We buy by public tender for the welding workshops of technical colleges and municipal repair depots. They need a bench-top welding positioner: a powered turntable that tilts, and turns work under a fixed torch.

1. The table turns endlessly both ways, at 1 to 12 rpm, against 30 N m from off-centre work.
2. It tilts by hand from level to upright and stays at any angle with no lock to set. Raising the full load takes at most 60 N of hand force.
3. Payload: 30 kg level; 15 kg upright, centred, with its centre of mass up to 70 mm off the table's face.
4. Round work of 10 to 115 mm is gripped on centre by hand, without measuring. Flat work is clamped with M8 bolts up to 100 mm from the centre.
5. Work 500 mm across clears bench and machine at every tilt.
6. A 16 mm purge-gas hose passes through the table's axis.
7. Welding return current of 200 A at 35% duty leaves the turning table without winding up a cable.
8. Our torch stands have a 31.5 mm round post and weigh 1 kg, centred 150 mm above the post's foot. The torch must follow the tilt.
9. Operation is by pedal or as a timed run, and triggers the welder. Our leads have 16 mm round plugs: two-pin for the pedal, four-pin for the welder.
10. Nothing restarts by itself after a power cut, and stopped off-centre work must not swing freely.
11. Supply is 110 V AC through an IEC C14 inlet, 120 W at most.
12. Our benches have M10 bolts on 316 x 351 mm. With the table level, the machine is at most 530 mm wide, 600 mm deep and 500 mm high. Two people lift it: 45 kg at most.
13. It lives among spatter and grinding dust. College technicians replace bearings, switches and current-carrying wear parts with hand tools, from open-market stock.
14. We expect 1,500 a year, at a middle price.

## Design

**What the brief asks of the axes**

1. **The upright table and off-centre work set the tilt load.** I put the table's face 98 mm above the tilt axis. The work gives 15 kg x 9.81 x 0.168 m = 24.7 N m. The table (5.6 kg at 93 mm) and chuck (about 6.4 kg at 118 mm) add 12.5 N m, and the torch stand 1.7 N m. That makes 39 N m. The motor hangs below the axis and nearly balances the rest of the cradle. On the way up, off-centre work adds its own 30 N m: √(39² + 30²) = 49 N m. The tilt is rated at that; 40 N m would do for centred work only.

2. **The table stands above the tilt axis.** Dropping its face to the axis would cut the work's moment to 10 N m. But the chuck's levers sweep 366 mm and would then pass between the side plates. The 300 mm between them would grow to about 376 mm, and the machine to about 556 mm wide. That breaks the 530 mm limit.

3. **The swing of the work sets the axis height and the torch's reach.** The axis is 288 mm above the bench, so work of 250 mm radius clears the bench by 38 mm upright. The torch post stands 288 mm from the table's axis, which leaves 22 mm beside the same work. Its arm is bolted to the cradle, so the torch follows the tilt.

**Turning, with the centre left open**

4. **The motor stands beside the spindle.** A gearmotor on the axis would block the purge hose. A spur pair of 20 and 60 teeth, module 2, carries the drive across 80 mm to a spindle with a 20 mm bore. The 1,800 rpm motor with its 50:1 gearhead and this 3:1 pair gives 12 rpm.

5. **Spur gears, not a self-locking worm.** The 80 W motor gives 0.42 N m. Through the gearhead (66%) and the pair (95%) that is 0.42 x 50 x 0.66 x 3 x 0.95 = 39.5 N m, which I rate at 39. A self-locking worm stage at about 45% would leave 0.42 x 150 x 0.45 = 28 N m, short of 30. The price is that the drive doesn't hold at rest. The board shorts the stopped motor through a resistor, so off-centre work creeps.

6. **Two sealed 6007 bearings, 52 mm apart, carry the spindle.** Upright, the work, table and chuck load the upper one with about 780 N, and the gear's teeth add up to about 1,100 N, against a static rating near 10 kN. A locknut clamps the inner rings, and a wave washer presses the outer rings onto the housing's lip.

**A tilt that holds itself**

7. **A worm, not a clamped pivot.** A clamp would drop the load when somebody loosens it. A single-start worm with a 4.4 degree lead angle locks itself while friction stays above 0.077. With 60 teeth to the full circle, 90 degrees takes 15 turns.

8. **Tooth load and hand force.** 49 N m at 60 mm radius is 817 N. That presses about 1,420 MPa on one tooth, so worm and sector are C45, hardened to 55 HRC. At a friction of 0.12 the worm needs 817 N x 13 mm x tan 11.2° = 2.10 N m, or 37 N at the handle's 57 mm radius. With bearing friction I expect about 55 N; at 51 mm radius it would be 61 N. The handle passes the torch arm with 31 mm left for the knuckles.

9. **The worm's blocks are located by hollow dowels.** These sit round the screws, so mesh and end play survive dismantling. A needle thrust bearing on the inner face of each block takes the worm's push. A claw on the box-side trunnion stops the tilt 1.5 degrees beyond each end. A hand's full force on the wheel brings 140 N m there: 7,800 N at 18 mm radius, on 4 x 11 mm, is 177 MPa. So the boss that the claw meets is C45 too, which yields above 300 MPa; free-cutting steel of that thickness yields near 250.

**Frame**

10. **Two folded 4 mm side plates on tube feet, joined by two tie rods.** The feet reach 204 mm in front of the tilt axis. Upright work has its centre of mass at 168 mm, so it doesn't pull the machine over even before bolting down.

**Holding work and carrying current**

11. **A three-jaw scroll chuck on a slotted table.** Separately moved jaws would need measuring. The scroll moves all three together, 9 mm a turn, and grips 2 to 130 mm. The chuck centres in an 85 mm recess and comes off with three screws. Three 10 mm slots take M8 bolts up to 115 mm from the centre.

12. **A brush under the table's rim.** A clamp on the table would wind up its cable. 200 A at 35% duty is 118 A rms; over about 420 mm² of brush face that is 28 A/cm². The face starts at 125 mm radius, outside a washer on the outermost bolt (115 + 8 = 123 mm). A laminate plate insulates the holder from the cradle.

13. **The gear guard stays low.** Its lid lies 9.8 mm under the table; an M8 nut and washer need 8.4 mm. A bolt's end may stand out of its nut by at most 1.4 mm. A longer one strikes the lid, so the machine needs a warning plate.

**Controls and leads**

14. **The box hangs beside the frame on three headed posts,** with its panel forward, and lifts off for service. The motor lead has slack for the tilt and a plug at the box. This plug and the pedal's, both two-pin, fit each other's sockets, which could put the motor's 110 V on the pedal. The motor must get a five-pin pair before release. Separate earth leads serve the frame and the motor lead's screen. No lead runs to the turning table.

15. **The emergency stop is on a lead of its own.** Upright work 500 mm across hides part of the panel. So a latching mushroom-head button in a small station comes with the machine, on a 2 m lead, to be screwed to the bench within the operator's reach. The model has only its socket yet; station and lead must be added. It opens the controls' 12 V, which drops the motor's relays and the speed signal together. Its three-pin plug fits no other socket, and without it the table doesn't turn.

16. **After a stop the pedal must come up first.** A foot still on it would otherwise restart the table when the mains return or the stop button is let out. An interlock relay on the board passes the pedal's signal on. It drops with the 12 V, and picks up 0.1 s late through a break contact of the pedal's relay; then it holds itself. A pedal that is down opens that contact within 0.02 s, so the interlock waits until the pedal is up.

**Making 1,500 a year**

- Plates, cradle, arm and box: laser-cut or punched, and folded. This needs no press dies of their own; bends need straight lines and room for the punch.
- Chuck body and handwheel: sand-cast iron, machined where they fit or slide. The wheel has 3 degrees of draft. Its pattern also gets 2 mm blends where the spokes meet hub and rim and round the handle's pad, which the model leaves sharp.
- Trunnions, bosses, spindle and bushes: turned, with seat and bore in one chucking where they must run true.
- Gears and sector: hobbed, then hardened.
- Jaws: milled, hardened and ground on their guides.
- Cradle: both gear centres are bored in one set-up after welding, because heat moves them.
- Bought: gearmotor, bearings, brush with braids, timer, switches, sockets, emergency-stop station and fasteners.

**Assembly and service**

1. Weld and coat the side frames, cradle, guard and arm.
2. Screw the trunnions and the sector to the cradle. Fit the gearmotor and pinion, then the spindle unit. A key reaches the housing screws through holes in the gear. Add the guard.
3. Slide the side frames onto the trunnions, tighten the tie rods and fit the end discs.
4. Fit the worm with its blocks, then the handwheel.
5. Add the brush gear, table, chuck and arm.
6. Hang the wired box, and connect the earth and motor leads. Plug in the emergency stop.

A worn brush slides out downward once its spring seat is off.

**Check against the brief**

1. Speed and torque: met by calculation at every tilt, 12 rpm and 39 N m. Turning heavy off-centre work loads the tilt with up to 49 N m, which it is rated for. Steadiness at 1 rpm to be tested.
2. Tilt: travel met, 93 degrees. Self-locking under vibration and the hand force, about 55 N with the heaviest off-centre work, to be tested.
3. Payload: met by calculation, 39 of 49 N m upright. Level, 30 kg brings up to 30 N m off-centre, and arm and stand about 5: 35 N m. Centred work of 15 kg may even stand 120 mm off the face: 14.2 + 15 x 9.81 x 0.218 = 46 N m. If it also pulls 30 N m off-centre, √(49² - 30²) = 38.7 N m is left, and it must be lighter: (38.7 - 14.2) / (9.81 x 0.218) = 11 kg.
4. Gripping and clamping: sizes met, 2 to 130 mm and bolts to 115 mm. One hand must hold the table while the other turns the chuck's lever, so the grip's strength is to be tested.
5. Work 500 mm across: met, about 35 mm over the bench and 17 mm before the panel's switches at the steepest tilt.
6. Purge hose: met, 20 mm bore.
7. Welding return: sized for 200 A at 35%; heating to be tested.
8. Torch stand: met, 32 mm socket on the tilting arm.
9. Pedal, timed run, trigger and plugs: met in the layout, but for the motor's socket, which must change; function to be tested.
10. Restart: planned in the circuit, not shown yet. A timed run needs its button again, and a pedal held down blocks the interlock in 0.02 s, before that can pick up at 0.1 s. The model's board is bare: its relays and wiring must be drawn, then the wired board tested. Swinging: slowed to a creep, to be tested; the angle isn't held.
11. Supply: 110 V x 0.95 A = 105 W plus about 5 W for controls, 110 W in all; board losses to be tested. The board limits the motor to 0.95 A, because at 1.1 A the motor alone would take 121 W in short peaks. That still leaves 39.5 x 0.95/0.97 = 38.7 N m.
12. Bench bolts: met, 11 mm holes on 316 x 351 mm. Size: met, 480 wide over handwheel and box, 523 deep and 454 mm high. Upright, the arm rises to about 610 mm. Mass: met, 38.5 kg.
13. Dust: the greased tilt gear is open, so its wear is to be tested. The box's 14 louvres let conducting dust onto a board with 155 V DC. They must be filtered or closed, and the box's heat worked out. Spares: met for the switches, catalogue types held by nuts in 12 mm holes. The bearings are stock, but sit tight on the spindle; changing them with a hand puller is to be tested. The brush is a standard size cut to our own step, so open-market stock is missed there. An uncut one fits with its 25 mm side along the radius, from 125 to 150 mm under the table's 155 mm rim, so the holder must be turned to suit, and the spring's button must hold on a plain end instead of in a cup cut into the brush. Still to be worked out are that button, a slanted seat that turns the holder by about 40 degrees on the cradle's wall, and the braids' way round it. The model that follows has none of this, and must not be released without it. Sector, worm and jaws are our own parts.
14. Price: not costed; to be worked out for 1,500 a year.

Weak spots:
- The timer measures a turn by time, not by angle; the brief asks only for a timed run.
- The scroll has no stop and lets the jaws out past full opening. This stays open: each jaw needs a removable stop, or it can fall out upright.

design.py (build123d, millimetres) builds the pieces and their assembly, and ends with product, the parts list, where each made piece names the folder of its shop programs. Its other words: bodies: what moves as one, the first standing still; joins: how the copies of a body hold; joints: a tree, each at 0 in the pose drawn; holds_by: the pair that keeps a setting, or hand, or load; stops: copies that meet at the end of a range; couples: gears, screws, belts and cables; followers: pushed along until they touch; springs: their two ends; cables: drawn only; order: each copy with the way it comes from, and how far; show: about six seconds of the product at work; comes_out: pulls right out; carries: the load of its use; yearly: how many are made in a year; spec: the ratings, loads, sizes and flows of such a product; drives: what moves each axis; tools: tool points with their payload. Part 1 of 3:

FILE: design.py
"""Benchtop rotary welding positioner, 30 kg: a motor-driven table with a lever chuck, in a cradle that a worm tilts."""
from functools import cache
from math import acos, atan2, cos, degrees, pi, radians, sin, tan

from build123d import *


# ---- Common sizes
LEAD_IN = 0.5
SLIP = 0.04  # off a pilot or journal
TIGHT = 0.06  # on what is pressed in
PITCH = {3: 0.5, 4: 0.7, 5: 0.8, 6: 1, 8: 1.25}
CLEAR = {3: 3.4, 4: 4.5, 5: 5.5, 6: 6.6, 8: 9}
WASHER = {4: (4.3, 9, 0.8), 6: (6.4, 12, 1.6), 8: (8.4, 16, 1.6)}  # ISO 7089
CAP_HEAD = {4: (7, 3), 6: (10, 5), 8: (13, 6)}  # ISO 4762: head, key
WELD_NUT = {6: (10, 5, 8), 8: (14, 6.5, 10.5)}  # DIN 929: flats, height, hole
SUNK_HEAD = 2.24  # ISO 10642, times d
DRILL_POINT = 140

# ---- Frame; x runs along the tilt axis, the panel faces +y
AXIS_Z = 288
FOOT_L, FOOT, FOOT_WALL, FOOT_R = 381, 38, 3, 4
FOOT_X, FOOT_Y = 158, 14
BENCH_HOLE, BENCH_IN = 11, 15
PAD_L, PAD_W, PAD_T = 50, 37, 3
SPAN = 300  # between the side plates
PLATE_T, PLATE_BEND, FLANGE, FLANGE_R = 4, 4, 20, 10
PLATE_R, PLATE_FRONT, PLATE_REAR, PLATE_SLANT = 48, 44, -110, 7.5  # front and rear: where the bends begin
PLATE_LOW = PAD_T + FOOT - AXIS_Z
FRONT_FLANGE_TOP, RELIEF = -18, 4
ROD_D, ROD_TAP = 16, 22
RODS = [(23, -222), (-87, -222)]  # y and z from the tilt axis
POSTS = [(23, -48), (23, -176), (-68, -176)]
POST_D, POST_L, POST_TAP = 16, 34, 13
POST_NECK, POST_NECK_L, POST_HEAD, POST_HEAD_T = 6, 1.4, 10, 4  # the box hangs on the necks, and lifts off
FRAME_STUD = (-20, -100)  # for the earth lead from the box

# ---- Tilt pivots
LEAN, TILT = 1.5, 93  # the cradle stands on its back stop, 1.5 degrees past level
BOSS_D, BOSS_T, BOSS_HUB, BOSS_HUB_L, BOSS_SCREW_R = 76, 8, 40, 8, 27
JOURNAL, JOURNAL_PLAY = 25, 0.15  # the bush closes by 0.05 as it is pressed in
BUSH_D, BUSH_L, BUSH_RIM, BUSH_RIM_T, BUSH_PROUD = 30, 12, 35, 2, 0.5
END_PLAY, CRADLE_PLAY = 0.1, 0.4  # beside turned pieces; at each end of the welded cradle
DISC_D, DISC_T = 64, 3
DISC_X = SPAN / 2 + PLATE_T + BOSS_T + BUSH_PROUD + CRADLE_PLAY
TICK_STEP, TICK_OUT, TICK_SHORT, TICK_LONG, TICK_W, TICK_DEEP = 5, 30, 4, 7, 0.2, 0.3
INDEX_W, INDEX_FROM = 1, 33
TRUNNION_D, TRUNNION_T, TRUNNION_PILOT, TRUNNION_PILOT_L, TRUNNION_SCREW_R, TRUNNION_TAP = 62, 6, 20, 5, 22, 18
CLAW_AT, CLAW_SPAN, CLAW_H, CLAW_COLLAR, CLAW_FILLET = 300, 60, 12, 26, 3.2  # the tilt's stop bears 140 N m, a hand's full force on the crank
STOP_HUB_L, STOP_BORE, STOP_GAP = 16, 32, 0.06  # the gap in degrees

# ---- Cradle; heights from the tilt axis
CRADLE_X0, CRADLE_X1, CRADLE_W, CRADLE_TOP, CRADLE_LOW, CRADLE_T, CRADLE_BEND = -104, 131, 136, 42, -15, 4, 4
END_T, END_LOBE, SECTOR_LOBE = 8, 32, 54
PAN_X0, PAN_LOW, PAN_T, PAN_WINDOW, PAN_HOLE = -95, -37, 3, 92, 32
MOUNT_Z = (27, -3)
ARM_HOLES = [(x, z) for x in (-35, 35) for z in MOUNT_Z]
SPARE_HOLES = [(x, z) for x in (-60, 60) for z in MOUNT_Z]
SPARE_TOP_HOLES, SPARE_TOP_D = [(106, 14), (99, -9)], 5

# ---- Tilt gear: 60 to 1, lead angle 4.4 degrees, self-locking
WORM_M, WORM_PITCH_D, SECTOR_TEETH, WORM_BACKLASH = 2, 26, 60, 0.2
WORM_LEAD = pi * WORM_M
WORM_HELIX = degrees(atan2(WORM_M, WORM_PITCH_D))
SECTOR_R = WORM_M * SECTOR_TEETH / 2
WORM_CENTRES = SECTOR_R + WORM_PITCH_D / 2
WORM_X, WORM_RISE = -121, 21
SECTOR_W, SECTOR_HUB, SECTOR_THROAT, SECTOR_SCREW_R, SECTOR_SCREWS = 28, 3, 0.8, 44, (210, 270, 330)
CBORE_D, CBORE_DEEP = 14, 9
WORM_HALF, WORM_SHAFT, WORM_PLAY, COLLAR_D, COLLAR_L = 18, 20, 0.25, 30, 4
THRUST_D, THRUST_T, THRUST_WASHER_T = 35, 4, 1  # needle cage AXK 2035 between two washers AS 2035
BLOCK_AT = (-58, 44)  # along the worm, from its mesh toward the handwheel
BLOCK_T, BLOCK_H, BLOCK_NOSE, BLOCK_CORNER, BLOCK_SCREW_PITCH, BLOCK_TAP = 18, 40, 16, 10, 25, 16.5
DOWEL_D, DOWEL_BORE, DOWEL_L, DOWEL_DEEP = 10, 8.4, 8, 4.5  # hollow dowels round the screws fix the mesh and the end play
BLOCK_REACH = SPAN / 2 + WORM_X
WORM_BUSH_D, WORM_BUSH_TIGHT, WORM_BUSH_RIM, WORM_BUSH_RIM_T = 24, 0.1, 26.5, 1
WHEEL_AT, WHEEL_TURN = 129, 200
WHEEL_D, RIM_IN, RIM_W, RIM_EDGE = 132, 106, 15, 2
HUB_D, HUB_BACK, HUB_FRONT, WHEEL_BORE, WHEEL_TAP = 30, -21, 7, 15, 15
WHEEL_WASHER, WHEEL_WASHER_T = 20, 3
SPOKE_W, SPOKE_TOP, SPOKE_T = 15, 8, 10
CAST_DRAFT, CAST_BLEND = 3, 2
HANDLE_R, HANDLE_PAD, HANDLE_PAD_TOP = 57, 15, 11
HANDLE_L, HANDLE_ROOT, HANDLE_TIP, HANDLE_PIN, HANDLE_PIN_L, HANDLE_BORE = 52, 14, 16, 8, 50, 8.2
HANDLE_CBORE, HANDLE_SEAT = 13.5, HANDLE_PIN_L - 2 * END_PLAY
SMALL_KEY = (5, 5, 16, 3)  # DIN 6885: width, height, length, depth in the shaft

# ---- Table drive: 1800 rpm, gearhead 50 to 1, spur pair 3 to 1, 12 rpm
GEAR_M, PINION_TEETH, GEAR_TEETH, GEAR_BACKLASH, GEAR_ROOT = 2, 20, 60, 0.1, 0.7
GEAR_CENTRES = GEAR_M * (PINION_TEETH + GEAR_TEETH) / 2
PINION_AT = -17
GEAR_Z, GEAR_W, GEAR_BORE, GEAR_HOLE, GEAR_HUB, GEAR_HUB_END = 59, 16, 36, 14, 52, 45
PINION_Z, PINION_W, PINION_HUB, PINION_HUB_L = 58, 18, 28, 12
GEARHEAD, GEARHEAD_L, GEARHEAD_OFFSET, GEARHEAD_HOLES, GEARHEAD_BOSS = 80, 55, 15, 66.5, 34  # 80 mm frame, holes on a 94 circle
OUTPUT_D, OUTPUT_L = 15, 38
MOTOR_D, MOTOR_FLANGE, BELL_TOP, BELL_END, BELL_MID, GLAND_AT = 80, 8, -159, -186, -172, 42
BEARING_BORE, BEARING_D, BEARING_W = 35, 62, 14  # 6007-2RS
BEARING_Z, SEAT_TIGHT = (32, -20), 0.01  # seats ground to k5, the housing bored to H7
GEAR_FOOT = BEARING_Z[0] + BEARING_W
WAVE_BORE, WAVE_D, WAVE_T, WAVES, WAVE_PRESS = 54, 61, 0.8, 4, 0.3  # under the cap, it presses the outer rings onto the housing's lip
HOUSING_D, HOUSING_FLANGE, HOUSING_T, HOUSING_FLAT, HOUSING_LIP, HOUSING_LIP_T = 72, 102, 6, 36.5, 56, 3
HOUSING_SCREW_R, HOUSING_SCREWS, CAP_T = 44, (60, 120, 240, 300), 3
SPACER_D, SPACER_PLAY = 42, 0.2
SPACER_L = BEARING_Z[0] - BEARING_Z[1] - BEARING_W
SPINDLE_BORE, SPINDLE_FLANGE, SPINDLE_PILOT, SPINDLE_PILOT_L, SPINDLE_END = 20, 72, 30, 7, -31
NUT_PITCH, NUT_T, NUT_RELIEF, NUT_RELIEF_W = 1.5, 8, 32.6, 3  # KM7, M35 x 1.5
GEAR_KEY, GEAR_KEY_AT = (10, 8, 25, 5), (GEAR_FOOT + GEAR_Z + GEAR_W) / 2  # DIN 6885; 48 MPa on its flank at the peak torque
GUARD_R, GUARD_NOSE_R, GUARD_H, GUARD_T = 66, 26, 35, 1.2  # an M8 nut and washer under the table pass over its lid
GUARD_HOLE = SPINDLE_FLANGE + 2
TAB_L, TAB_W, TAB_T, TAB_REACH = 22, 24, 2, 12

# ---- Table
TABLE_TURN = 13
TABLE_Z, TABLE_D, TABLE_T, TABLE_EDGE = 98, 310, 10, 1
TABLE_SCREW_R = 27
REGISTER_D, REGISTER_DEEP, SPIGOT_L, RETAINER_PLAY = 85, 2.5, 2.3, 0.4  # the chuck's spigot centres in the table
SLOT_W, SLOT_FROM, SLOT_TO = 10, 55, 120
RINGS, RING_DEEP = (88, 125), 0.5

# ---- Chuck; heights from the table's face
CHUCK_TURN, LEVER_TURN = 20, 60  # first jaw from the first slot; levers from the first jaw
CHUCK_D, CHUCK_HUB, CHUCK_BORE, CHUCK_BOLT_R, CHUCK_BOLT_SEAT = 198, 119, 79, 49.5, 21
CHUCK_LOW, CHUCK_FACE, WAY_TOP, WAY_W, WAY_FOOT = 15, 32, 39, 45, 51
RECESS_D, RECESS_TOP = 180, 22.6
WAY_FLOOR, TONGUE_LOW, TONGUE_TOP, TONGUE_GAP, JAW_W, JAW_WEB, JAW_PLAY = 19, 27, 33, 12, 19, 11.6, 0.04
OILER_R, OILER_D, OILER_TIGHT = 76, 8, 0.03
RETAINER_D, RETAINER_T, RETAINER_TAP, RETAINER_SCREWS = 136, 3, 8, (30, 150, 270)
LEVER_L, LEVER_W, LEVER_T, LEVER_RING, LEVER_BORE, LEVER_SCREW_R, LEVER_FILLET = 366, 25, 8, 172, 121, 76, 5
LEVER_Z = RETAINER_T + END_PLAY
SCROLL_Z = LEVER_Z + LEVER_T
SCROLL_D, SCROLL_BORE, SCROLL_T, SCROLL_TAP = 178, 119.15, 11, 5
SPIRAL_PITCH, SPIRAL_START, SPIRAL_ARCS, RIB_W, RIB_H, RIB_ROOT, RIB_PLAY = 9, 63.5, 15, 4.2, 3, 0.5, 0.25
JAW_AT, JAW_L, JAW_BLOCK, JAW_STEP, JAW_TOP, JAW_NOSE, JAW_ROOT = 6, 82, 38, 48, 67, 3, 1
JAW_HOLES, JAW_TAP = (48, 68), 8
TEETH_Z, TEETH_R, TEETH_FROM = 19.6, 72, 8
JAW_SHUT, JAW_OPEN = -5, 59  # grips 2 to 130 across

# ---- Earth brush
INSULATOR_X, INSULATOR_W, INSULATOR_Z, INSULATOR_H, INSULATOR_T = 88, 70, 16, 61, 6
INSULATOR_HOLES = [(61, 25), (112, 25)]  # a worn brush slides out between the heads
BRUSH_X, BRUSH_W, BRUSH_T, BRUSH_L, BRUSH_CORNER, BRUSH_PLAY = 84, 32, 25, 60, 6, 0.2  # IEC 60136 brush 25 x 32
HOLDER_Z, HOLDER_H, HOLDER_WALL, HOLDER_BACK, SPINE_W, SPINE_END, SPINE_BLEND = 50, 26, 2, 6, 16, -16, 8.5
HOLDER_SCREW_Z = (55, 70)
SEAT_Z, SEAT_W, SEAT_L, SEAT_T, SEAT_CHEEK, SEAT_TAB, SEAT_HOLE, SEAT_SCREW = -2, 24, 25, 1, 17, 13, 12, 9
CHEEK_HOLE, CHEEK_HOLE_AT = 2.5, (-11, 7)
SPRING_D, SPRING_WIRE, SPRING_FREE, SPRING_COILS = 18, 1.4, 36, 4
BUTTON_D, BUTTON_T, BUTTON_PEG, BUTTON_PEG_L, BUTTON_TIGHT = 19, 7, 14.5, 5, 0.08
BRUSH_CUP, BRUSH_CUP_DEEP = 12, 4
BRUSH_TRACK_R, BRUSH_STEP = SLOT_TO + 5, 16  # its inner corner is stepped back from the slots and the bolts in them
BRUSH_Z = TABLE_Z - TABLE_T - BRUSH_L
SPRING_L = BRUSH_Z - BUTTON_T - SEAT_Z
HOLDER_Y = -CRADLE_W / 2 - INSULATOR_T
BRUSH_Y = HOLDER_Y - HOLDER_BACK - (BRUSH_T + BRUSH_PLAY) / 2

# ---- Torch arm
ARM_W, ARM_H, ARM_L, ARM_T, ARM_TOP = 50, 35, 244, 3, 25
ARM_PLATE_W, ARM_PLATE_H, ARM_PLATE_T = 92, 50, 6
ARM_PLATE_Z = sum(MOUNT_Z) / 2
SOCKET_D, SOCKET_WALL, SOCKET_H, SOCKET_Y, SOCKET_SCREWS = 40, 4, 50, -288, (15, 35)

# ---- Control box; places on its walls are (from the side next to the frame, from the bottom)
BOX_X, BOX_Y, BOX_Z = SPAN / 2 + PLATE_T + POST_L, -192, 65
BOX_W, BOX_L, BOX_H, BOX_T, BOX_BEND, BOX_LIP, BOX_GAP, BOX_RELIEF = 100, 248, 194, 1, 1, 18, 0.2, 3
VISOR, END_LIP_FROM = 18, 156
SIDE_SCREWS = [(9, 167), (BOX_L - 9, 167), (24, 9), (BOX_L - 24, 9)]
TOP_SCREWS = [(24, 9), (BOX_L - 24, 9)]
CLINCH_HOLE, STANDOFF_HOLE, STANDOFF_L, TAG_T = 5.4, 4.2, 8, 0.8
KEYHOLE_D, KEYHOLE_DROP = 12, 10
BOND_STUD, STUD_L = (120, 25), 12
LOUVRE_L, LOUVRE_W, LOUVRE_H, LOUVRE_ROWS, LOUVRE_PITCH, LOUVRE_COLUMNS, LOUVRE_Z = 74, 12, 4, 7, 19, 94, 97
PANEL_MID, PANEL_PITCH, TOP_ROW, SECOND_ROW = 50, 24.5, 161, 118
POWER_AT, RESET_AT, PILOT_AT = [(PANEL_MID + k * PANEL_PITCH, TOP_ROW) for k in (-1, 0, 1)]
REVERSE_AT, LOCK_AT, MODE_AT = [(PANEL_MID + k * PANEL_PITCH, SECOND_ROW) for k in (-1, 0, 1)]
KNOB_AT, TIMER_AT = (PANEL_MID, 83), (PANEL_MID, 40)
SWITCH_D, POT_D, GX16_D, PANEL_PLAY, TIMER_CUT = 12, 10, 16, 0.2, 45  # timer: DIN 43700 cut-out for 48 x 48
FUSE_AT, VENT_AT, VENT_D, EARTH_AT, INLET_AT = (47, 159), (82, 133), 5, (10, 12), (64, 25)
STOP_AT, WELDER_AT, MOTOR_AT, PEDAL_AT = [(22, 125.5 - 29.5 * k) for k in range(4)]
INLET_CUT, INLET_SCREWS = (27.5, 20), 40  # IEC 60320 C14
TIMER_L, TIMER_PIN, TIMER_PIN_L, TIMER_PIN_R, TIMER_SOCKET_L, TERMINAL_PITCH, TERMINAL_ROWS = 72, 2.4, 12, 9, 17, 10, 32  # octal base and its socket
BOARD_L, BOARD_W, BOARD_T, BOARD_AT, BOARD_HOLE = 160, 100, 1.6, (120, 115), 3.2
BOARD_HOLES = [(x, y) for x in (-75, 0, 75) for y in (-45, 45)]
POWER_PITCH, SIGNAL_PITCH = 7.92, 2.5  # JST VH and XH
HEADERS = {  # on the board: pin 1, the way the row runs, pitch
    "mains": ((72, 24), 90, POWER_PITCH), "motor": ((-73, -6), 90, POWER_PITCH), "welder": ((-70, -37), 90, POWER_PITCH), "stop": ((-70, 20), 90, SIGNAL_PITCH),
    "lock": ((-27, -44), 0, SIGNAL_PITCH), "way": ((-16, -44), 0, SIGNAL_PITCH), "run": ((10, -44), 0, SIGNAL_PITCH), "timer": ((26, -44), 0, SIGNAL_PITCH), "pot": ((56, -44), 0, SIGNAL_PITCH)}

UP = (Align.CENTER, Align.CENTER, Align.MIN)
CORNER = (Align.MIN, Align.MIN)
CUT = Mode.SUBTRACT


# ---- Shared sketches and features
def polar(r, angle):
    return r * cos(radians(angle)), r * sin(radians(angle))


def section(*corners):
    """Half section to revolve about z. A corner is (r, z) or (r, z, chamfer)."""
    points = []
    for before, here, after in zip(corners[-1:] + corners[:-1], corners, corners[1:] + corners[:1]):
        at = Vector(*here[:2])
        points += [at + (Vector(*other[:2]) - at).normalized() * here[2] for other in (before, after)] if len(here) > 2 else [at]
    with BuildSketch(Plane.XZ) as sketch:
        with BuildLine():
            Polyline(*points, close=True)
        make_face()
    return sketch.sketch


def bent(plane, t, r, *corners):
    """Section of a bent strip. The corners are on its outside, and it turns left at each."""
    points = [Vector(*c) for c in corners]
    inward = [(b - a).normalized().rotate(Axis.Z, 90) * t for a, b in zip(points, points[1:])]
    inner = [p + n for p, n in zip(points, [inward[0], *(a + b for a, b in zip(inward, inward[1:])), inward[-1]])]
    with BuildSketch(plane) as sketch:
        with BuildLine():
            FilletPolyline(*points, radius=r + t)
            FilletPolyline(*inner, radius=r)
            Line(points[0], inner[0])
            Line(points[-1], inner[-1])
        make_face()
    return sketch.sketch


def barrel(d, z0, z1, mode=Mode.ADD):
    with Locations((0, 0, z0)):
        Cylinder(d / 2, z1 - z0, align=UP, mode=mode)


def slab(length, width, z0, z1, mode=Mode.ADD):
    with Locations((0, 0, z0)):
        Box(length, width, z1 - z0, align=UP, mode=mode)


def drill_depth(d, depth):
    """Full-diameter depth of the core hole under a blind thread."""
    return depth + 1.6 * PITCH[d]


@cache
def tapped(d, depth, point=DRILL_POINT):
    """The room of a blind tapped hole, from z = 0 down."""
    core, end = (d - PITCH[d]) / 2, -drill_depth(d, depth)
    with BuildPart() as hole:
        revolve(section((0, 0), (d / 2, 0), (d / 2, -depth), (core, -depth), (core, end), (0, end - core / tan(radians(point / 2)))), Axis.Z)
    return hole.part


def countersunk(d):
    CounterSinkHole(CLEAR[d] / 2, SUNK_HEAD * d / 2, counter_sink_angle=90)


def keyway_top(bore, key):
    """Height of a hub's keyway over the axis."""
    return bore / 2 - key[3] + key[1] + 0.3


def hub_keyway(bore, key):
    with BuildSketch() as sketch:
        Rectangle(keyway_top(bore, key), key[0], align=(Align.MIN, Align.CENTER))
    return sketch.sketch


def shaft_keyway(d, z, key):
    with BuildSketch(Plane.YZ.offset(d / 2 - key[3])) as sketch:
        with Locations((0, z)):
            SlotOverall(key[2], key[0], rotation=90)
    return sketch.sketch


def tooth_gap(module, teeth, backlash, root_radius=0):
    """One involute gap, 20 degrees, half a pitch from the tooth on +x."""
    pitch, alpha = module * teeth / 2, radians(20)
    base, root, tip = pitch * cos(alpha), pitch - 1.25 * module, pitch + 1.1 * module
    involute = lambda r: tan(acos(base / r)) - acos(base / r)
    half = lambda r: degrees((pi * module / 2 + backlash) / (2 * pitch) + involute(max(r, base)) - involute(pitch))
    start, middle = max(root, base), 180 / teeth
    with BuildSketch() as sketch:
        with BuildLine():
            for side in (1, -1):
                ThreePointArc(*[polar(r, middle + side * half(r)) for r in (start, (start + tip) / 2, tip)])
                if root < base:
                    Line(*[polar(r, middle + side * half(r)) for r in (root, base)])
            for r in (root, tip):
                ThreePointArc(*[polar(r, middle + side * half(r)) for side in (1, 0, -1)])
        make_face()
        if root_radius:
            fillet(sketch.vertices().sort_by_distance((0, 0, 0))[:2], root_radius)
    return sketch.sketch


# ---- Frame
def make_foot():
    with BuildPart() as foot:
        with BuildSketch(Plane.XZ):
            RectangleRounded(FOOT, FOOT, FOOT_R)
            RectangleRounded(FOOT - 2 * FOOT_WALL, FOOT - 2 * FOOT_WALL, FOOT_R - FOOT_WALL, mode=CUT)
        extrude(amount=FOOT_L / 2, both=True)
        with BuildSketch(Plane.YZ):
            Trapezoid(FOOT_L, FOOT, 45)
        extrude(amount=FOOT, both=True, mode=Mode.INTERSECT)
        with GridLocations(0, FOOT_L - 2 * BENCH_IN, 1, 2):
            Hole(BENCH_HOLE / 2)
    return foot.part


def make_foot_pad():
    with BuildPart() as pad:
        with BuildSketch():
            with Locations((0, BENCH_IN - PAD_L / 2)):
                RectangleRounded(PAD_W, PAD_L, 1)
            Circle(BENCH_HOLE / 2, mode=CUT)
        extrude(amount=PAD_T)
    return pad.part


def side_plate(out, pivot, holes):
    """A side plate about its pivot, with its flanges toward out (1 or -1) in z; holes: a diameter and its places."""
    height, turn = PLATE_R - PLATE_LOW, PLATE_BEND + PLATE_T
    rear_top = PLATE_REAR + height * tan(radians(PLATE_SLANT))
    slant = Vector(rear_top - PLATE_REAR, height, 0)
    flanges = [(Vector(PLATE_FRONT, PLATE_LOW, 0), Vector(0, FRONT_FLANGE_TOP - PLATE_LOW, 0), Vector(1, 0, 0)),
               (Vector(PLATE_REAR, PLATE_LOW, 0), slant, slant.normalized().rotate(Axis.Z, 90))]
    with BuildPart() as plate:
        with BuildSketch():
            with BuildLine():
                Polyline((0, PLATE_R), (rear_top, PLATE_R), (PLATE_REAR, PLATE_LOW), (PLATE_FRONT, PLATE_LOW), (PLATE_FRONT, FRONT_FLANGE_TOP + RELIEF),
                         (PLATE_R, FRONT_FLANGE_TOP + RELIEF), (PLATE_R, 0))
                CenterArc((0, 0), PLATE_R, 0, 90)
            make_face()
            with Locations((PLATE_FRONT, FRONT_FLANGE_TOP + RELIEF / 2)):
                Circle(RELIEF / 2, mode=CUT)
            Circle(pivot / 2, mode=CUT)
            with PolarLocations(BOSS_SCREW_R, 4, 45):
                Circle(CLEAR[6] / 2, mode=CUT)
            for d, places in [(CLEAR[8], RODS), holes]:
                with Locations(*places):
                    Circle(d / 2, mode=CUT)
        extrude(amount=PLATE_T)
        for foot, along, away in flanges:
            end = Plane(foot, x_dir=away, z_dir=away.cross(Vector(0, 0, 1)))
            extrude(bent(end, PLATE_T, PLATE_BEND, (-1, 0), (turn, 0), (turn, FLANGE)), amount=along.length, dir=along.normalized())
            top = foot + along + away * (turn - PLATE_T / 2) + Vector(0, 0, FLANGE)
            fillet(plate.edges().sort_by_distance(top)[0], FLANGE_R)
        split(bisect_by=Plane.ZX.offset(PLATE_LOW))
        if out < 0:
            mirror(about=Plane.XY, mode=Mode.REPLACE)
    return plate.part


def on_worm(along, across):
    """y and z from the tilt axis of a place beside the worm."""
    return tuple(Vector(-along, across - WORM_CENTRES).rotate(Axis.Z, -WORM_RISE))[:2]


BLOCK_HOLES = [on_worm(s, side * BLOCK_SCREW_PITCH / 2) for s in BLOCK_AT for side in (1, -1)]


def make_worm_side_plate():
    return side_plate(-1, BOSS_HUB, (DOWEL_D, BLOCK_HOLES))


def make_box_side_plate():
    return side_plate(1, BOSS_HUB + 0.3, (CLEAR[6], POSTS))


def make_tie_rod():
    with BuildPart() as rod:
        Cylinder(ROD_D / 2, SPAN)
        chamfer(rod.edges().filter_by(GeomType.CIRCLE), LEAD_IN)
        with Locations(Plane.XY.offset(SPAN / 2), Plane.YX.offset(SPAN / 2)):
            add(tapped(8, ROD_TAP), mode=CUT)
    return rod.part


def make_box_post():
    under = POST_L + POST_NECK_L
    with BuildPart() as post:
        revolve(section((0, 0), (POST_D / 2, 0, LEAD_IN), (POST_D / 2, POST_L, LEAD_IN), (POST_NECK / 2, POST_L), (POST_NECK / 2, under),
                        (POST_HEAD / 2, under), (POST_HEAD / 2, under + POST_HEAD_T, 1), (0, under + POST_HEAD_T)), Axis.Z)
        with Locations(Plane.YX):
            add(tapped(6, POST_TAP), mode=CUT)
    return post.part


# ---- Tilt pivots
def fan(r, start, span):
    with BuildSketch() as sketch:
        with BuildLine():
            rim = CenterArc((0, 0), r, start, span)
            Polyline(rim @ 1, (0, 0), rim @ 0)
        make_face()
    return sketch.sketch


def stop_claw():
    with BuildSketch() as sketch:
        Circle(CLAW_COLLAR / 2)
        add(fan(BOSS_HUB / 2, CLAW_AT - CLAW_SPAN / 2, CLAW_SPAN))
        fillet([v for v in sketch.vertices().sort_by_distance((0, 0, 0)) if v.Y < -1][:2], CLAW_FILLET)
    return sketch.sketch


def stop_notch(r):
    """The claw's way in the boss: it ends the tilt at both ends."""
    return fan(r, CLAW_AT - CLAW_SPAN / 2 + LEAN - TILT - STOP_GAP, CLAW_SPAN + TILT + 2 * STOP_GAP)


def boss(*hub):
    """hub: the corners of its inner end, from the bush's seat outward."""
    recess = BOSS_T + BUSH_PROUD - BUSH_RIM_T
    with BuildPart() as part:
        revolve(section(*hub, (hub[-1][0], 0), (BOSS_D / 2, 0, LEAD_IN), (BOSS_D / 2, BOSS_T, 1),
                        (BUSH_RIM / 2 + 0.5, BOSS_T), (BUSH_RIM / 2 + 0.5, recess), (BUSH_D / 2, recess, LEAD_IN)), Axis.Z)
        with PolarLocations(BOSS_SCREW_R, 4, 45):
            Hole(6 / 2)
    return part.part


def make_pivot_boss():
    with BuildPart() as part:
        add(boss((BUSH_D / 2, -BOSS_HUB_L, LEAD_IN), ((BOSS_HUB - SLIP) / 2, -BOSS_HUB_L, LEAD_IN)))
        with BuildSketch(Plane.XY.offset(BOSS_T)):  # index line for the angle scale
            with Locations((0, BOSS_D / 2)):
                SlotOverall(BOSS_D - 2 * INDEX_FROM, INDEX_W, rotation=90)
        extrude(amount=-TICK_DEEP, mode=CUT)
    return part.part


def make_stop_boss():
    floor = CLAW_H - STOP_HUB_L
    with BuildPart() as part:
        add(boss((BUSH_D / 2, floor), (STOP_BORE / 2, floor), (STOP_BORE / 2, -STOP_HUB_L, LEAD_IN), (BOSS_HUB / 2, -STOP_HUB_L, LEAD_IN)))
        extrude(stop_notch(BOSS_HUB).moved(Pos(0, 0, floor)), amount=CLAW_H, dir=(0, 0, -1), mode=CUT)
    return part.part


def flanged_bush(bore, d, length, rim, rim_t):
    with BuildPart() as bush:
        revolve(section((bore / 2, -length, LEAD_IN), (d / 2, -length, LEAD_IN), (d / 2, 0), (rim / 2, 0), (rim / 2, rim_t, 0.3), (bore / 2, rim_t, LEAD_IN)), Axis.Z)
    return bush.part


def make_pivot_bush():
    return flanged_bush(JOURNAL, BUSH_D + TIGHT, BUSH_L - BUSH_RIM_T, BUSH_RIM, BUSH_RIM_T)


def make_pivot_disc():
    with BuildPart() as disc:
        barrel(DISC_D, 0, DISC_T)
        Hole(CLEAR[8] / 2)
    return disc.part


TICKS = [(90 - a, TICK_SHORT if a % 15 else TICK_LONG) for a in range(0, 91, TICK_STEP)]


def make_scale_disc():
    with BuildPart() as disc:
        add(make_pivot_disc())
        with BuildSketch(Plane.XY.offset(DISC_T)):
            for angle, length in TICKS:
                with PolarLocations(TICK_OUT - length / 2, 1, angle):
                    Rectangle(length, TICK_W)
        extrude(amount=-TICK_DEEP, mode=CUT)
    return disc.part


def trunnion(length, claw):
    pilot, journal = (TRUNNION_PILOT - SLIP) / 2, (JOURNAL - JOURNAL_PLAY) / 2
    with BuildPart() as shaft:
        revolve(section((0, -TRUNNION_PILOT_L), (pilot, -TRUNNION_PILOT_L, LEAD_IN), (pilot, 0), (TRUNNION_D / 2 - SLIP, 0, LEAD_IN), (TRUNNION_D / 2 - SLIP, TRUNNION_T, LEAD_IN),
                        (journal, TRUNNION_T), (journal, length, 1), (0, length)), Axis.Z)
        if claw:
            extrude(stop_claw().moved(Pos(0, 0, TRUNNION_T)), amount=CLAW_H, dir=(0, 0, 1))
        with Locations((0, 0, length)):
            add(tapped(8, TRUNNION_TAP), mode=CUT)
        with Locations((0, 0, TRUNNION_T)), PolarLocations(TRUNNION_SCREW_R, 3):
            countersunk(6)
    return shaft.part


def make_long_trunnion():
    return trunnion(DISC_X + CRADLE_X0, False)


def make_short_trunnion():
    return trunnion(DISC_X - CRADLE_X1, True)


# ---- Cradle
PINION_XY = polar(GEAR_CENTRES, PINION_AT)
MOTOR_XY = (PINION_XY[0], PINION_XY[1] + GEARHEAD_OFFSET)
GEARHEAD_SCREWS = [(MOTOR_XY[0] + i * GEARHEAD_HOLES / 2, MOTOR_XY[1] + j * GEARHEAD_HOLES / 2) for i, j in ((1, -1), (1, 1), (-1, 1), (-1, -1))]
HOUSING_HOLES = [polar(HOUSING_SCREW_R, a) for a in HOUSING_SCREWS]
TAB_TURNS = (degrees(atan2(GEARHEAD_SCREWS[0][1] - PINION_XY[1], GEARHEAD_HOLES / 2)), PINION_AT + 180)
TAB_SCREWS = [GEARHEAD_SCREWS[0], polar(GUARD_R + TAB_REACH, TAB_TURNS[1])]
DECK_NUTS = HOUSING_HOLES + TAB_SCREWS[1:]


def make_cradle_channel():
    side = CRADLE_W / 2
    with BuildPart() as channel:
        extrude(bent(Plane.YZ.offset(CRADLE_X0), CRADLE_T, CRADLE_BEND, (side, CRADLE_LOW), (side, CRADLE_TOP), (-side, CRADLE_TOP), (-side, CRADLE_LOW)),
                amount=CRADLE_X1 - CRADLE_X0, dir=(1, 0, 0))
        with BuildSketch(Plane.XZ):  # notches beside the sector
            with Locations((CRADLE_X0, CRADLE_LOW)):
                Rectangle(PAN_X0 - CRADLE_X0, -CRADLE_LOW, align=CORNER)
        extrude(amount=side, both=True, mode=CUT)
        for d, places in ((HOUSING_D, [(0, 0)]), (GEARHEAD_BOSS, [PINION_XY]), (CLEAR[6], GEARHEAD_SCREWS), (WELD_NUT[6][2], DECK_NUTS), (SPARE_TOP_D, SPARE_TOP_HOLES)):
            with Locations(*places):
                Hole(d / 2)
        for d, places, reach in ((WELD_NUT[8][2], ARM_HOLES, side), (WELD_NUT[6][2], INSULATOR_HOLES, side), (8, SPARE_HOLES, -side)):
            with BuildSketch(Plane.XZ):
                with Locations(*places):
                    Circle(d / 2)
            extrude(amount=reach, mode=CUT)
    return channel.part


def end_plate(lobe, holes):
    width, top = CRADLE_W - 2 * CRADLE_T, CRADLE_TOP - CRADLE_T
    with BuildPart() as plate:
        with BuildSketch() as outline:
            with Locations((0, (top + CRADLE_LOW) / 2)):
                Rectangle(width, top - CRADLE_LOW)
            fillet(outline.vertices().group_by(Axis.Y)[-1], CRADLE_BEND)
            Circle(lobe)
            with Locations((0, top)):
                Rectangle(width, lobe, align=(Align.CENTER, Align.MIN), mode=CUT)
            Circle(TRUNNION_PILOT / 2, mode=CUT)
            with PolarLocations(TRUNNION_SCREW_R, 3):
                Circle(6 / 2, mode=CUT)
            for angle in holes:
                with Locations(polar(SECTOR_SCREW_R, angle)):
                    Circle(8 / 2, mode=CUT)
        extrude(amount=END_T)
        chamfer([e for e in plate.edges().filter_by(GeomType.CIRCLE) if abs(e.radius - TRUNNION_PILOT / 2) < 0.01], LEAD_IN)
    return plate.part


def make_cradle_end():
    return end_plate(END_LOBE, ())


def make_sector_end():
    return end_plate(SECTOR_LOBE, SECTOR_SCREWS)


def make_cradle_pan():
    side = CRADLE_W / 2
    with BuildPart() as pan:
        extrude(bent(Plane.YZ.offset(PAN_X0), PAN_T, PAN_T, (-side, CRADLE_LOW), (-side, PAN_LOW), (side, PAN_LOW), (side, CRADLE_LOW)), amount=CRADLE_X1 - PAN_X0, dir=(1, 0, 0))
        with BuildSketch(Plane.XY.offset(PAN_LOW)):
            Circle(PAN_HOLE / 2)
            with Locations(MOTOR_XY):
                RectangleRounded(PAN_WINDOW, PAN_WINDOW, 2)
        extrude(amount=PAN_T, mode=CUT)
    return pan.part


# ---- Tilt gear
def sector_section():
    tip, half = SECTOR_R + WORM_M, SECTOR_W / 2
    return section((TRUNNION_D / 2, -half, LEAD_IN), (tip, -half), (tip, half), (SECTOR_LOBE, half), (SECTOR_LOBE, half + SECTOR_HUB), (TRUNNION_D / 2, half + SECTOR_HUB, LEAD_IN))


def make_sector():
    """Half a worm wheel with a hollowed rim. It and the worm are hardened to 55 HRC, for 1420 MPa on one tooth at the rated load.
    The hob can't be sunk in radially, so the teeth run straight across, as a helical gear's"""
    tip, half, twist = SECTOR_R + WORM_M, SECTOR_W / 2, degrees(SECTOR_W * tan(radians(WORM_HELIX)) / SECTOR_R)
    gap = tooth_gap(WORM_M, SECTOR_TEETH, WORM_BACKLASH / 2).face().moved(Pos(0, 0, -half) * Rot(0, 0, -twist / 2))
    with BuildPart() as sector:
        revolve(sector_section(), Axis.Z, -180)
        with BuildSketch(Plane.XZ):
            with BuildLine():
                ThreePointArc((tip, 2 - half), (tip - SECTOR_THROAT, 0), (tip, half - 2))
                Polyline((tip, 2 - half), (tip + 1, 0), (tip, half - 2))
            make_face()
        revolve(axis=Axis.Z, mode=CUT)
        with PolarLocations(0, SECTOR_TEETH // 2, 180, 180):
            add(Solid.extrude_linear_with_rotation(gap, (0, 0, -half), (0, 0, SECTOR_W), twist), mode=CUT)
        with Locations(*[Pos(*polar(SECTOR_SCREW_R, a), -half) * Rot(180, 0, 0) for a in SECTOR_SCREWS]):
            CounterBoreHole(CLEAR[8] / 2, CBORE_D / 2, CBORE_DEEP)
    return sector.part


WORM_ENDS = (BLOCK_AT[0] - BLOCK_T / 2 - WORM_BUSH_RIM_T, WHEEL_AT + HUB_FRONT - 0.5)
COLLARS = (BLOCK_AT[0] + BLOCK_T / 2 + THRUST_T + END_PLAY, BLOCK_AT[1] - BLOCK_T / 2 - THRUST_T - END_PLAY)
WHEEL_KEY_AT = WHEEL_AT + (HUB_BACK + HUB_FRONT) / 2
WORM_TIP, WORM_ROOT = WORM_PITCH_D / 2 + WORM_M, WORM_PITCH_D / 2 - 1.25 * WORM_M
GROOVE_PHASE = (WORM_LEAD * (WHEEL_TURN - 90) / 360 - radians(WORM_RISE + LEAN) * SECTOR_R) % WORM_LEAD  # where the groove passes the keyway's side
CENTRE_HOLE, TAPPED_CENTRE = 5, 8  # DIN 332


def groove_width(r):
    return WORM_LEAD / 2 + WORM_BACKLASH / 2 + 2 * (r - WORM_PITCH_D / 2) * tan(radians(20))


def worm_section():
    shaft, collar, seat, shoulder = (WORM_SHAFT - WORM_PLAY) / 2, COLLAR_D / 2, (WHEEL_BORE - SLIP) / 2, WHEEL_AT + HUB_BACK
    (start, end), (front, rear), cone = WORM_ENDS, COLLARS, tan(radians(30))
    return section((0, start + CENTRE_HOLE / 2 / cone), (CENTRE_HOLE / 2, start), (shaft, start, 1), (shaft, front), (collar, front, LEAD_IN), (collar, front + COLLAR_L),
                   (shaft, front + COLLAR_L + 5), (shaft, -WORM_HALF - 3), (WORM_TIP, 2 - WORM_HALF), (WORM_TIP, WORM_HALF - 2), (shaft, WORM_HALF + 3),
                   (shaft, rear - COLLAR_L - 1), (collar, rear - COLLAR_L), (collar, rear, LEAD_IN), (shaft, rear), (shaft, shoulder, 1), (seat, shoulder), (seat, end, LEAD_IN),
                   (TAPPED_CENTRE / 2, end), (0, end - TAPPED_CENTRE / 2 / cone))


def make_worm_shaft():
    end, over = WORM_ENDS[1], WORM_TIP + 0.2
    with BuildPart() as groove:
        sweep(section(*[(r, side * groove_width(r) / 2) for r, side in ((WORM_ROOT, -1), (over, -1), (over, 1), (WORM_ROOT, 1))]),
              Edge.make_helix(WORM_LEAD, WORM_LEAD, WORM_PITCH_D / 2), is_frenet=True)
    with BuildPart() as worm:
        revolve(worm_section(), Axis.Z)
        for turn in range(-5, 3):
            with Locations((0, 0, GROOVE_PHASE + turn * WORM_LEAD)):
                add(groove.part, mode=CUT)
        extrude(shaft_keyway(WHEEL_BORE, WHEEL_KEY_AT, SMALL_KEY), amount=SMALL_KEY[1], mode=CUT)
        with Locations((0, 0, end)):
            add(tapped(6, WHEEL_TAP), mode=CUT)
    return worm.part


def make_worm_block():
    with BuildPart() as block:
        with BuildSketch() as outline:
            with Locations((-BLOCK_REACH, 0)):
                Rectangle(BLOCK_REACH + BLOCK_NOSE, BLOCK_H, align=(Align.MIN, Align.CENTER))
            chamfer(outline.vertices().group_by(Axis.X)[-1], BLOCK_CORNER)
            Circle(WORM_BUSH_D / 2, mode=CUT)
        extrude(amount=BLOCK_T / 2, both=True)
        chamfer(block.edges().filter_by(GeomType.CIRCLE), LEAD_IN)
        with Locations(Plane.ZY.offset(BLOCK_REACH)), GridLocations(0, BLOCK_SCREW_PITCH, 1, 2):
            add(tapped(8, BLOCK_TAP), mode=CUT)
            Hole(DOWEL_D / 2, DOWEL_DEEP)
    return block.part


def make_worm_bush():
    return flanged_bush(WORM_SHAFT, WORM_BUSH_D + WORM_BUSH_TIGHT, BLOCK_T - LEAD_IN, WORM_BUSH_RIM, WORM_BUSH_RIM_T)


def wheel_blank(stock):
    """The handwheel, parted at z = 0, with stock on the faces that are turned."""
    lean, out, half = tan(radians(CAST_DRAFT)), WHEEL_D / 2 + stock, RIM_W / 2
    back, front, pad, slope = HUB_BACK - stock, HUB_FRONT + stock, HANDLE_PAD_TOP + stock, 4 / (RIM_W / 2)
    with BuildPart() as wheel:
        rim_out = [(out, -half - stock), (out + half * lean, 0), (out, half)] if stock else [(out, -half, RIM_EDGE), (out, half, RIM_EDGE)]
        revolve(section((RIM_IN / 2, 0), (RIM_IN / 2 + slope * (half + stock), -half - stock), *rim_out, (RIM_IN / 2 + slope * half, half)), Axis.Z)
        revolve(section((0, back), (HUB_D / 2 + back * lean, back), (HUB_D / 2, 0), (HUB_D / 2 - front * lean, front), (0, front)), Axis.Z)
        for angle in (0, 120, 240):
            with BuildSketch(Plane.YZ.rotated((0, 0, angle))):
                Polygon((SPOKE_W / 2, 0), (SPOKE_TOP / 2, SPOKE_T / 2), (-SPOKE_TOP / 2, SPOKE_T / 2), (-SPOKE_W / 2, 0), (-SPOKE_TOP / 2, -SPOKE_T / 2), (SPOKE_TOP / 2, -SPOKE_T / 2))
            extrude(amount=RIM_IN / 2 + 5)
        with Locations((HANDLE_R, 0)):
            for height, turn in ((pad, 0), (half + stock, 180)):
                Cone(HANDLE_PAD / 2, HANDLE_PAD / 2 - height * lean, height, rotation=(turn, 0, 0), align=UP)
    return wheel.part  # sharp here; the pattern gets blends of CAST_BLEND where spokes, hub, rim and pad meet


def make_handwheel():
    with BuildPart() as wheel:
        add(wheel_blank(0))
        revolve(section((0, HUB_BACK), (WHEEL_BORE / 2 + LEAD_IN, HUB_BACK), (WHEEL_BORE / 2, HUB_BACK + LEAD_IN), (WHEEL_BORE / 2, HUB_FRONT), (0, HUB_FRONT)), Axis.Z, mode=CUT)
        extrude(hub_keyway(WHEEL_BORE, SMALL_KEY), amount=-HUB_BACK, both=True, mode=CUT)
        with Locations((HANDLE_R, 0)):
            Hole(6 / 2)
    return wheel.part


def make_wheel_washer():
    return make_washer(CLEAR[6], WHEEL_WASHER, WHEEL_WASHER_T)


def make_handle():
    with BuildPart() as handle:
        revolve(section((HANDLE_BORE / 2, 0), (HANDLE_ROOT / 2, 0, LEAD_IN), (HANDLE_TIP / 2, HANDLE_L - 12), (HANDLE_TIP / 2, HANDLE_L, 0.3), (HANDLE_CBORE / 2, HANDLE_L),
                        (HANDLE_CBORE / 2, HANDLE_SEAT), (HANDLE_BORE / 2, HANDLE_SEAT)), Axis.Z)
    return handle.part


# ---- Table drive
def housing_flange():
    with BuildSketch() as sketch:
        Circle(HOUSING_FLANGE / 2)
        with Locations((HOUSING_FLAT, 0)):  # a flat passes the gearhead's screws
            Rectangle(HOUSING_FLANGE, HOUSING_FLANGE, align=(Align.MIN, Align.CENTER), mode=CUT)
        with Locations(*HOUSING_HOLES):
            Circle(CLEAR[6] / 2, mode=CUT)
    return sketch.sketch


def make_bearing_housing():
    floor, body = BEARING_Z[1] - CRADLE_TOP, (HOUSING_D - 2 * SLIP) / 2
    with BuildPart() as housing:
        extrude(housing_flange(), amount=HOUSING_T)
        revolve(section((0, 0), (0, floor - HOUSING_LIP_T), (body, floor - HOUSING_LIP_T, 1), (body, 0)), Axis.Z)
        revolve(section((0, HOUSING_T), (0, floor - HOUSING_LIP_T), (HOUSING_LIP / 2, floor - HOUSING_LIP_T), (HOUSING_LIP / 2, floor), (BEARING_D / 2, floor),
                        (BEARING_D / 2, HOUSING_T - 1), (BEARING_D / 2 + 1, HOUSING_T)), Axis.Z, mode=CUT)
    return housing.part


def make_bearing_cap():
    with BuildPart() as cap:
        extrude(housing_flange(), amount=CAP_T)
        Hole(HOUSING_LIP / 2)
    return cap.part


def sleeve(bore, d, length):
    with BuildPart() as tube:
        barrel(d, 0, length)
        Hole(bore / 2)
        chamfer(tube.edges().filter_by(GeomType.CIRCLE), 0.3)
    return tube.part

def make_outer_spacer():
    return sleeve(HOUSING_LIP, BEARING_D - SPACER_PLAY, SPACER_L)


def make_inner_spacer():
    return sleeve(BEARING_BORE + SPACER_PLAY, SPACER_D, SPACER_L)


RELIEF_Z = BEARING_Z[1] - NUT_RELIEF_W / 3


def make_spindle():  # hollow for purge gas
    seat, hub, pilot, under, face = (BEARING_BORE + SEAT_TIGHT) / 2, (GEAR_BORE - SLIP) / 2, (SPINDLE_PILOT - SLIP) / 2, GEAR_Z + GEAR_W, TABLE_Z - TABLE_T
    with BuildPart() as spindle:
        revolve(section((SPINDLE_BORE / 2, SPINDLE_END), (BEARING_BORE / 2, SPINDLE_END, 1.2), (BEARING_BORE / 2, RELIEF_Z), (NUT_RELIEF / 2, RELIEF_Z),
                        (NUT_RELIEF / 2, RELIEF_Z + NUT_RELIEF_W), (seat, RELIEF_Z + NUT_RELIEF_W), (seat, GEAR_FOOT + 0.3), (hub, GEAR_FOOT + 0.9), (hub, under),
                        (SPINDLE_FLANGE / 2, under, LEAD_IN), (SPINDLE_FLANGE / 2, face, LEAD_IN), (pilot, face), (pilot, face + SPINDLE_PILOT_L, 1), (SPINDLE_BORE / 2, face + SPINDLE_PILOT_L)), Axis.Z)
        extrude(shaft_keyway(GEAR_BORE, GEAR_KEY_AT, GEAR_KEY), amount=GEAR_KEY[1], mode=CUT)
        with PolarLocations(TABLE_SCREW_R, 4, 45):
            Hole(8 / 2)
    return spindle.part


def make_gear():
    """Its hub bears on the upper bearing's inner ring."""
    tip, foot = GEAR_M * (GEAR_TEETH + 2) / 2, GEAR_FOOT - GEAR_Z
    with BuildPart() as gear:
        revolve(section((GEAR_BORE / 2, foot, LEAD_IN), (GEAR_HUB_END / 2, foot), (GEAR_HUB / 2, foot + 2), (GEAR_HUB / 2, 0), (tip, 0, LEAD_IN), (tip, GEAR_W, LEAD_IN),
                        (GEAR_BORE / 2, GEAR_W, LEAD_IN)), Axis.Z)
        extrude(hub_keyway(GEAR_BORE, GEAR_KEY), amount=GEAR_W, both=True, mode=CUT)
        with BuildSketch():
            with PolarLocations(HOUSING_SCREW_R, 6, -TABLE_TURN):  # a key reaches the housing's screws through these
                Circle(GEAR_HOLE / 2)
            with PolarLocations(0, GEAR_TEETH):
                add(tooth_gap(GEAR_M, GEAR_TEETH, GEAR_BACKLASH, GEAR_ROOT))
        extrude(amount=GEAR_W, mode=CUT)
    return gear.part


def make_pinion():
    tip = GEAR_M * (PINION_TEETH + 2) / 2
    with BuildPart() as pinion:
        revolve(section((OUTPUT_D / 2, -PINION_HUB_L, LEAD_IN), (PINION_HUB / 2, -PINION_HUB_L, LEAD_IN), (PINION_HUB / 2, 0), (tip, 0, LEAD_IN), (tip, PINION_W, LEAD_IN),
                        (OUTPUT_D / 2, PINION_W, LEAD_IN)), Axis.Z)
        with BuildSketch():
            with PolarLocations(0, PINION_TEETH):
                add(tooth_gap(GEAR_M, PINION_TEETH, GEAR_BACKLASH, GEAR_ROOT))
        extrude(amount=PINION_W, mode=CUT)
        extrude(hub_keyway(OUTPUT_D, SMALL_KEY), amount=PINION_W, both=True, mode=CUT)
        with BuildSketch(Plane.ZY):
            with Locations((-PINION_HUB_L / 2, 0)):
                Circle(5 / 2)
        extrude(amount=PINION_HUB, mode=CUT)
    return pinion.part


GUARD_TANGENT = degrees(acos((GUARD_R - GUARD_NOSE_R) / GEAR_CENTRES))


def guard_outline(less=0):
    with BuildSketch() as sketch:
        with BuildLine():
            big = CenterArc((0, 0), GUARD_R - less, GUARD_TANGENT, 360 - 2 * GUARD_TANGENT)
            nose = CenterArc((GEAR_CENTRES, 0), GUARD_NOSE_R - less, -GUARD_TANGENT, 2 * GUARD_TANGENT)
            Line(big @ 1, nose @ 0)
            Line(nose @ 1, big @ 0)
        make_face()
    return sketch.sketch


def make_guard():
    with BuildPart() as guard:
        extrude(guard_outline(), amount=GUARD_H)
        extrude(guard_outline(GUARD_T), amount=GUARD_H, mode=CUT)
    return guard.part


def make_guard_lid():  # keeps spatter that falls through the slots off the gears
    with BuildPart() as lid:
        extrude(guard_outline(), amount=GUARD_T)
        Hole(GUARD_HOLE / 2)
    return lid.part


def make_guard_tab():
    with BuildPart() as tab:
        with BuildSketch():
            with Locations((TAB_L / 2 - TAB_REACH + 0.15, 0)):
                RectangleRounded(TAB_L, TAB_W, 1)
            Circle(CLEAR[6] / 2, mode=CUT)
        extrude(amount=TAB_T)
    return tab.part


CHUCK_BOLTS = (60, 180, 300)


def make_table():
    with BuildPart() as table:
        revolve(section((SPINDLE_PILOT / 2, -TABLE_T, LEAD_IN), (TABLE_D / 2, -TABLE_T, TABLE_EDGE), (TABLE_D / 2, 0, TABLE_EDGE),
                        (REGISTER_D / 2, 0, LEAD_IN), (REGISTER_D / 2, -REGISTER_DEEP), (SPINDLE_PILOT / 2, -REGISTER_DEEP, LEAD_IN)), Axis.Z)
        for r in RINGS:  # centring rings
            revolve(section((r - RING_DEEP, 0), (r, -RING_DEEP), (r + RING_DEEP, 0)), Axis.Z, mode=CUT)
        with BuildSketch():
            with PolarLocations((SLOT_FROM + SLOT_TO) / 2, 3):
                SlotOverall(SLOT_TO - SLOT_FROM, SLOT_W)
        extrude(amount=-TABLE_T, mode=CUT)
        with Locations((0, 0, -REGISTER_DEEP)), PolarLocations(TABLE_SCREW_R, 4, 45):
            countersunk(8)
        with PolarLocations(CHUCK_BOLT_R, 3, CHUCK_TURN + CHUCK_BOLTS[0]):
            Hole(8 / 2)
    return table.part


# ---- Chuck
def way_section(angle, stock=0):
    """A raised way, seen along its jaw."""
    top = WAY_W / 2 - stock * (WAY_FOOT - WAY_W) / 2 / (WAY_TOP - CHUCK_FACE)
    with BuildSketch(Plane.YZ.rotated((0, 0, angle))) as sketch:
        Polygon((-WAY_FOOT / 2, CHUCK_FACE), (WAY_FOOT / 2, CHUCK_FACE), (top, WAY_TOP + stock), (-top, WAY_TOP + stock), align=None)
        with Locations((0, CHUCK_FACE)):
            Rectangle(WAY_FOOT + 4 * CAST_BLEND, 1, align=(Align.CENTER, Align.MAX))
        fillet(sketch.vertices().group_by(Axis.Y)[1].sort_by(Axis.X)[1:3], CAST_BLEND)
    return sketch.sketch


def make_chuck_body():
    spigot = (REGISTER_D - SLIP) / 2
    with BuildPart() as body:
        barrel(CHUCK_D + 2, -SPIGOT_L, CHUCK_FACE)
        for angle in (0, 120, 240):
            extrude(way_section(angle), amount=CHUCK_D / 2)
        revolve(section((CHUCK_BORE / 2, -SPIGOT_L), (spigot, -SPIGOT_L, LEAD_IN), (spigot, RETAINER_T), (CHUCK_HUB / 2, RETAINER_T, LEAD_IN),
                        (CHUCK_HUB / 2, RECESS_TOP), (RECESS_D / 2, RECESS_TOP), (RECESS_D / 2, CHUCK_LOW),
                        (CHUCK_D / 2, CHUCK_LOW, LEAD_IN), (CHUCK_D / 2, WAY_TOP, LEAD_IN), (CHUCK_BORE / 2, WAY_TOP)), Axis.Z, mode=Mode.INTERSECT)
        with PolarLocations(CHUCK_D / 3, 3):
            slab(CHUCK_D / 2, JAW_W, TONGUE_TOP, WAY_TOP, CUT)
            slab(CHUCK_D / 2, TONGUE_GAP, TONGUE_LOW, TONGUE_TOP, CUT)
            slab(CHUCK_D / 2, JAW_W + 1, WAY_FLOOR, TONGUE_LOW, CUT)
        with Locations((0, 0, CHUCK_FACE)):
            with PolarLocations(CHUCK_BOLT_R, 3, CHUCK_BOLTS[0]):
                CounterBoreHole(CLEAR[8] / 2, CBORE_D / 2, CHUCK_FACE - CHUCK_BOLT_SEAT)
            with Locations(polar(OILER_R, CHUCK_BOLTS[2])):
                Hole(OILER_D / 2)
        with Locations(*[Pos(*polar(CHUCK_BOLT_R, a), RETAINER_T) * Rot(180, 0, 0) for a in RETAINER_SCREWS]):
            add(tapped(3, RETAINER_TAP), mode=CUT)
    return body.part


def make_retaining_ring():
    with BuildPart() as ring:
        barrel(RETAINER_D, 0, RETAINER_T)
        Hole((REGISTER_D + RETAINER_PLAY) / 2)
        with PolarLocations(CHUCK_BOLT_R, 3, CHUCK_BOLTS[0]):
            Hole(CLEAR[8] / 2)
        with Locations(*[Pos(*polar(CHUCK_BOLT_R, a)) * Rot(180, 0, 0) for a in RETAINER_SCREWS]):
            countersunk(3)
    return ring.part


def make_lever():
    with BuildPart() as lever:
        with BuildSketch() as outline:
            Circle(LEVER_RING / 2)
            SlotOverall(LEVER_L, LEVER_W)
            fillet([v for v in outline.vertices() if abs(v.X) < LEVER_RING / 2 and abs(abs(v.Y) - LEVER_W / 2) < 0.01], LEVER_FILLET)
            Circle(LEVER_BORE / 2, mode=CUT)
        extrude(amount=LEVER_T)
        chamfer([e for face in lever.faces().filter_by(Plane.XY) for e in face.outer_wire().edges()], LEAD_IN)
        with Locations(Rot(180, 0, 0)), PolarLocations(LEVER_SCREW_R, 6):
            countersunk(4)
    return lever.part


def spiral_rib():
    """The scroll's rib: arcs of 60 degrees about the corners of a hexagon, rising one pitch a turn."""
    step = SPIRAL_PITCH / 6
    with BuildSketch() as sketch:
        with BuildLine():
            flanks = [[CenterArc(polar(step, 60 * k + 120), SPIRAL_START + k * step + side * RIB_W / 2, 60 * k, 60) for k in range(SPIRAL_ARCS)] for side in (1, -1)]
            TangentArc(flanks[0][-1] @ 1, flanks[1][-1] @ 1, tangent=flanks[0][-1] % 1)
            TangentArc(flanks[0][0] @ 0, flanks[1][0] @ 0, tangent=-(flanks[0][0] % 0))
        make_face()
    return sketch.sketch


def make_scroll():
    floor = SCROLL_T - RIB_H
    with BuildPart() as scroll:
        revolve(section((SCROLL_BORE / 2, 0, LEAD_IN), (SCROLL_D / 2, 0, LEAD_IN), (SCROLL_D / 2, floor), (SCROLL_BORE / 2, floor)), Axis.Z)
        extrude(spiral_rib().moved(Pos(0, 0, floor)), amount=RIB_H, dir=(0, 0, 1))
        fillet([e for e in scroll.edges().filter_by_position(Axis.Z, floor - 0.01, floor + 0.01) if not e.is_closed], RIB_ROOT)
        with Locations(Rot(180, 0, 0)), PolarLocations(LEVER_SCREW_R, 6):
            add(tapped(4, SCROLL_TAP, 118), mode=CUT)
    return scroll.part


def jaw_gaps(number):
    """Centres of the arcs on which the gaps between a jaw's teeth lie."""
    rib = SPIRAL_START - SPIRAL_PITCH / 12 + SPIRAL_PITCH * (120 * (number - 1) - LEVER_TURN) / 360 - JAW_AT
    return [(rib % SPIRAL_PITCH + k * SPIRAL_PITCH - TEETH_R, SPIRAL_PITCH / (2 * pi)) for k in range(10)]


def jaw_outline(length, width):
    shoulder = (width - JAW_NOSE) / 2 * tan(radians(30))
    with BuildSketch() as sketch:
        Polygon((0, -JAW_NOSE / 2), (shoulder, -width / 2), (length, -width / 2), (length, width / 2), (shoulder, width / 2), (0, JAW_NOSE / 2), align=None)
    return sketch.sketch


def jaw(number):
    """A jaw from its nose along +x; z is the height over the table. The teeth of each stand a third of a pitch further out."""
    with BuildPart() as part:
        extrude(jaw_outline(JAW_L, JAW_W - JAW_PLAY).moved(Pos(0, 0, TEETH_Z)), amount=JAW_STEP - TEETH_Z)
        extrude(jaw_outline(JAW_BLOCK, JAW_W - JAW_PLAY).moved(Pos(0, 0, JAW_STEP)), amount=JAW_TOP - JAW_STEP)
        fillet(part.edges().sort_by_distance((JAW_BLOCK, 0, JAW_STEP))[0], JAW_ROOT)
        chamfer(part.faces().sort_by(Axis.Z)[-1].edges(), LEAD_IN)
        with GridLocations(0, JAW_WEB + JAW_W, 1, 2):
            slab(3 * JAW_L, JAW_W, TONGUE_LOW - JAW_PLAY / 2, TONGUE_TOP + JAW_PLAY / 2, CUT)
        with BuildSketch(Plane.XY.offset(TEETH_Z)):
            for centre in reversed(jaw_gaps(number)):
                with Locations(centre):
                    Circle(TEETH_R + RIB_W / 2 + RIB_PLAY)
                    Circle(TEETH_R - RIB_W / 2 - RIB_PLAY, mode=CUT)
            Rectangle(2 * TEETH_FROM, 2 * JAW_W)
            Rectangle(3 * JAW_L, 2 * JAW_W, mode=Mode.INTERSECT)
        extrude(amount=RIB_H, mode=CUT)
        with Locations(*[(x, 0, JAW_STEP) for x in JAW_HOLES]):
            add(tapped(6, JAW_TAP), mode=CUT)
    return part.part


def make_first_jaw():
    return jaw(1)


def make_second_jaw():
    return jaw(2)


def make_third_jaw():
    return jaw(3)
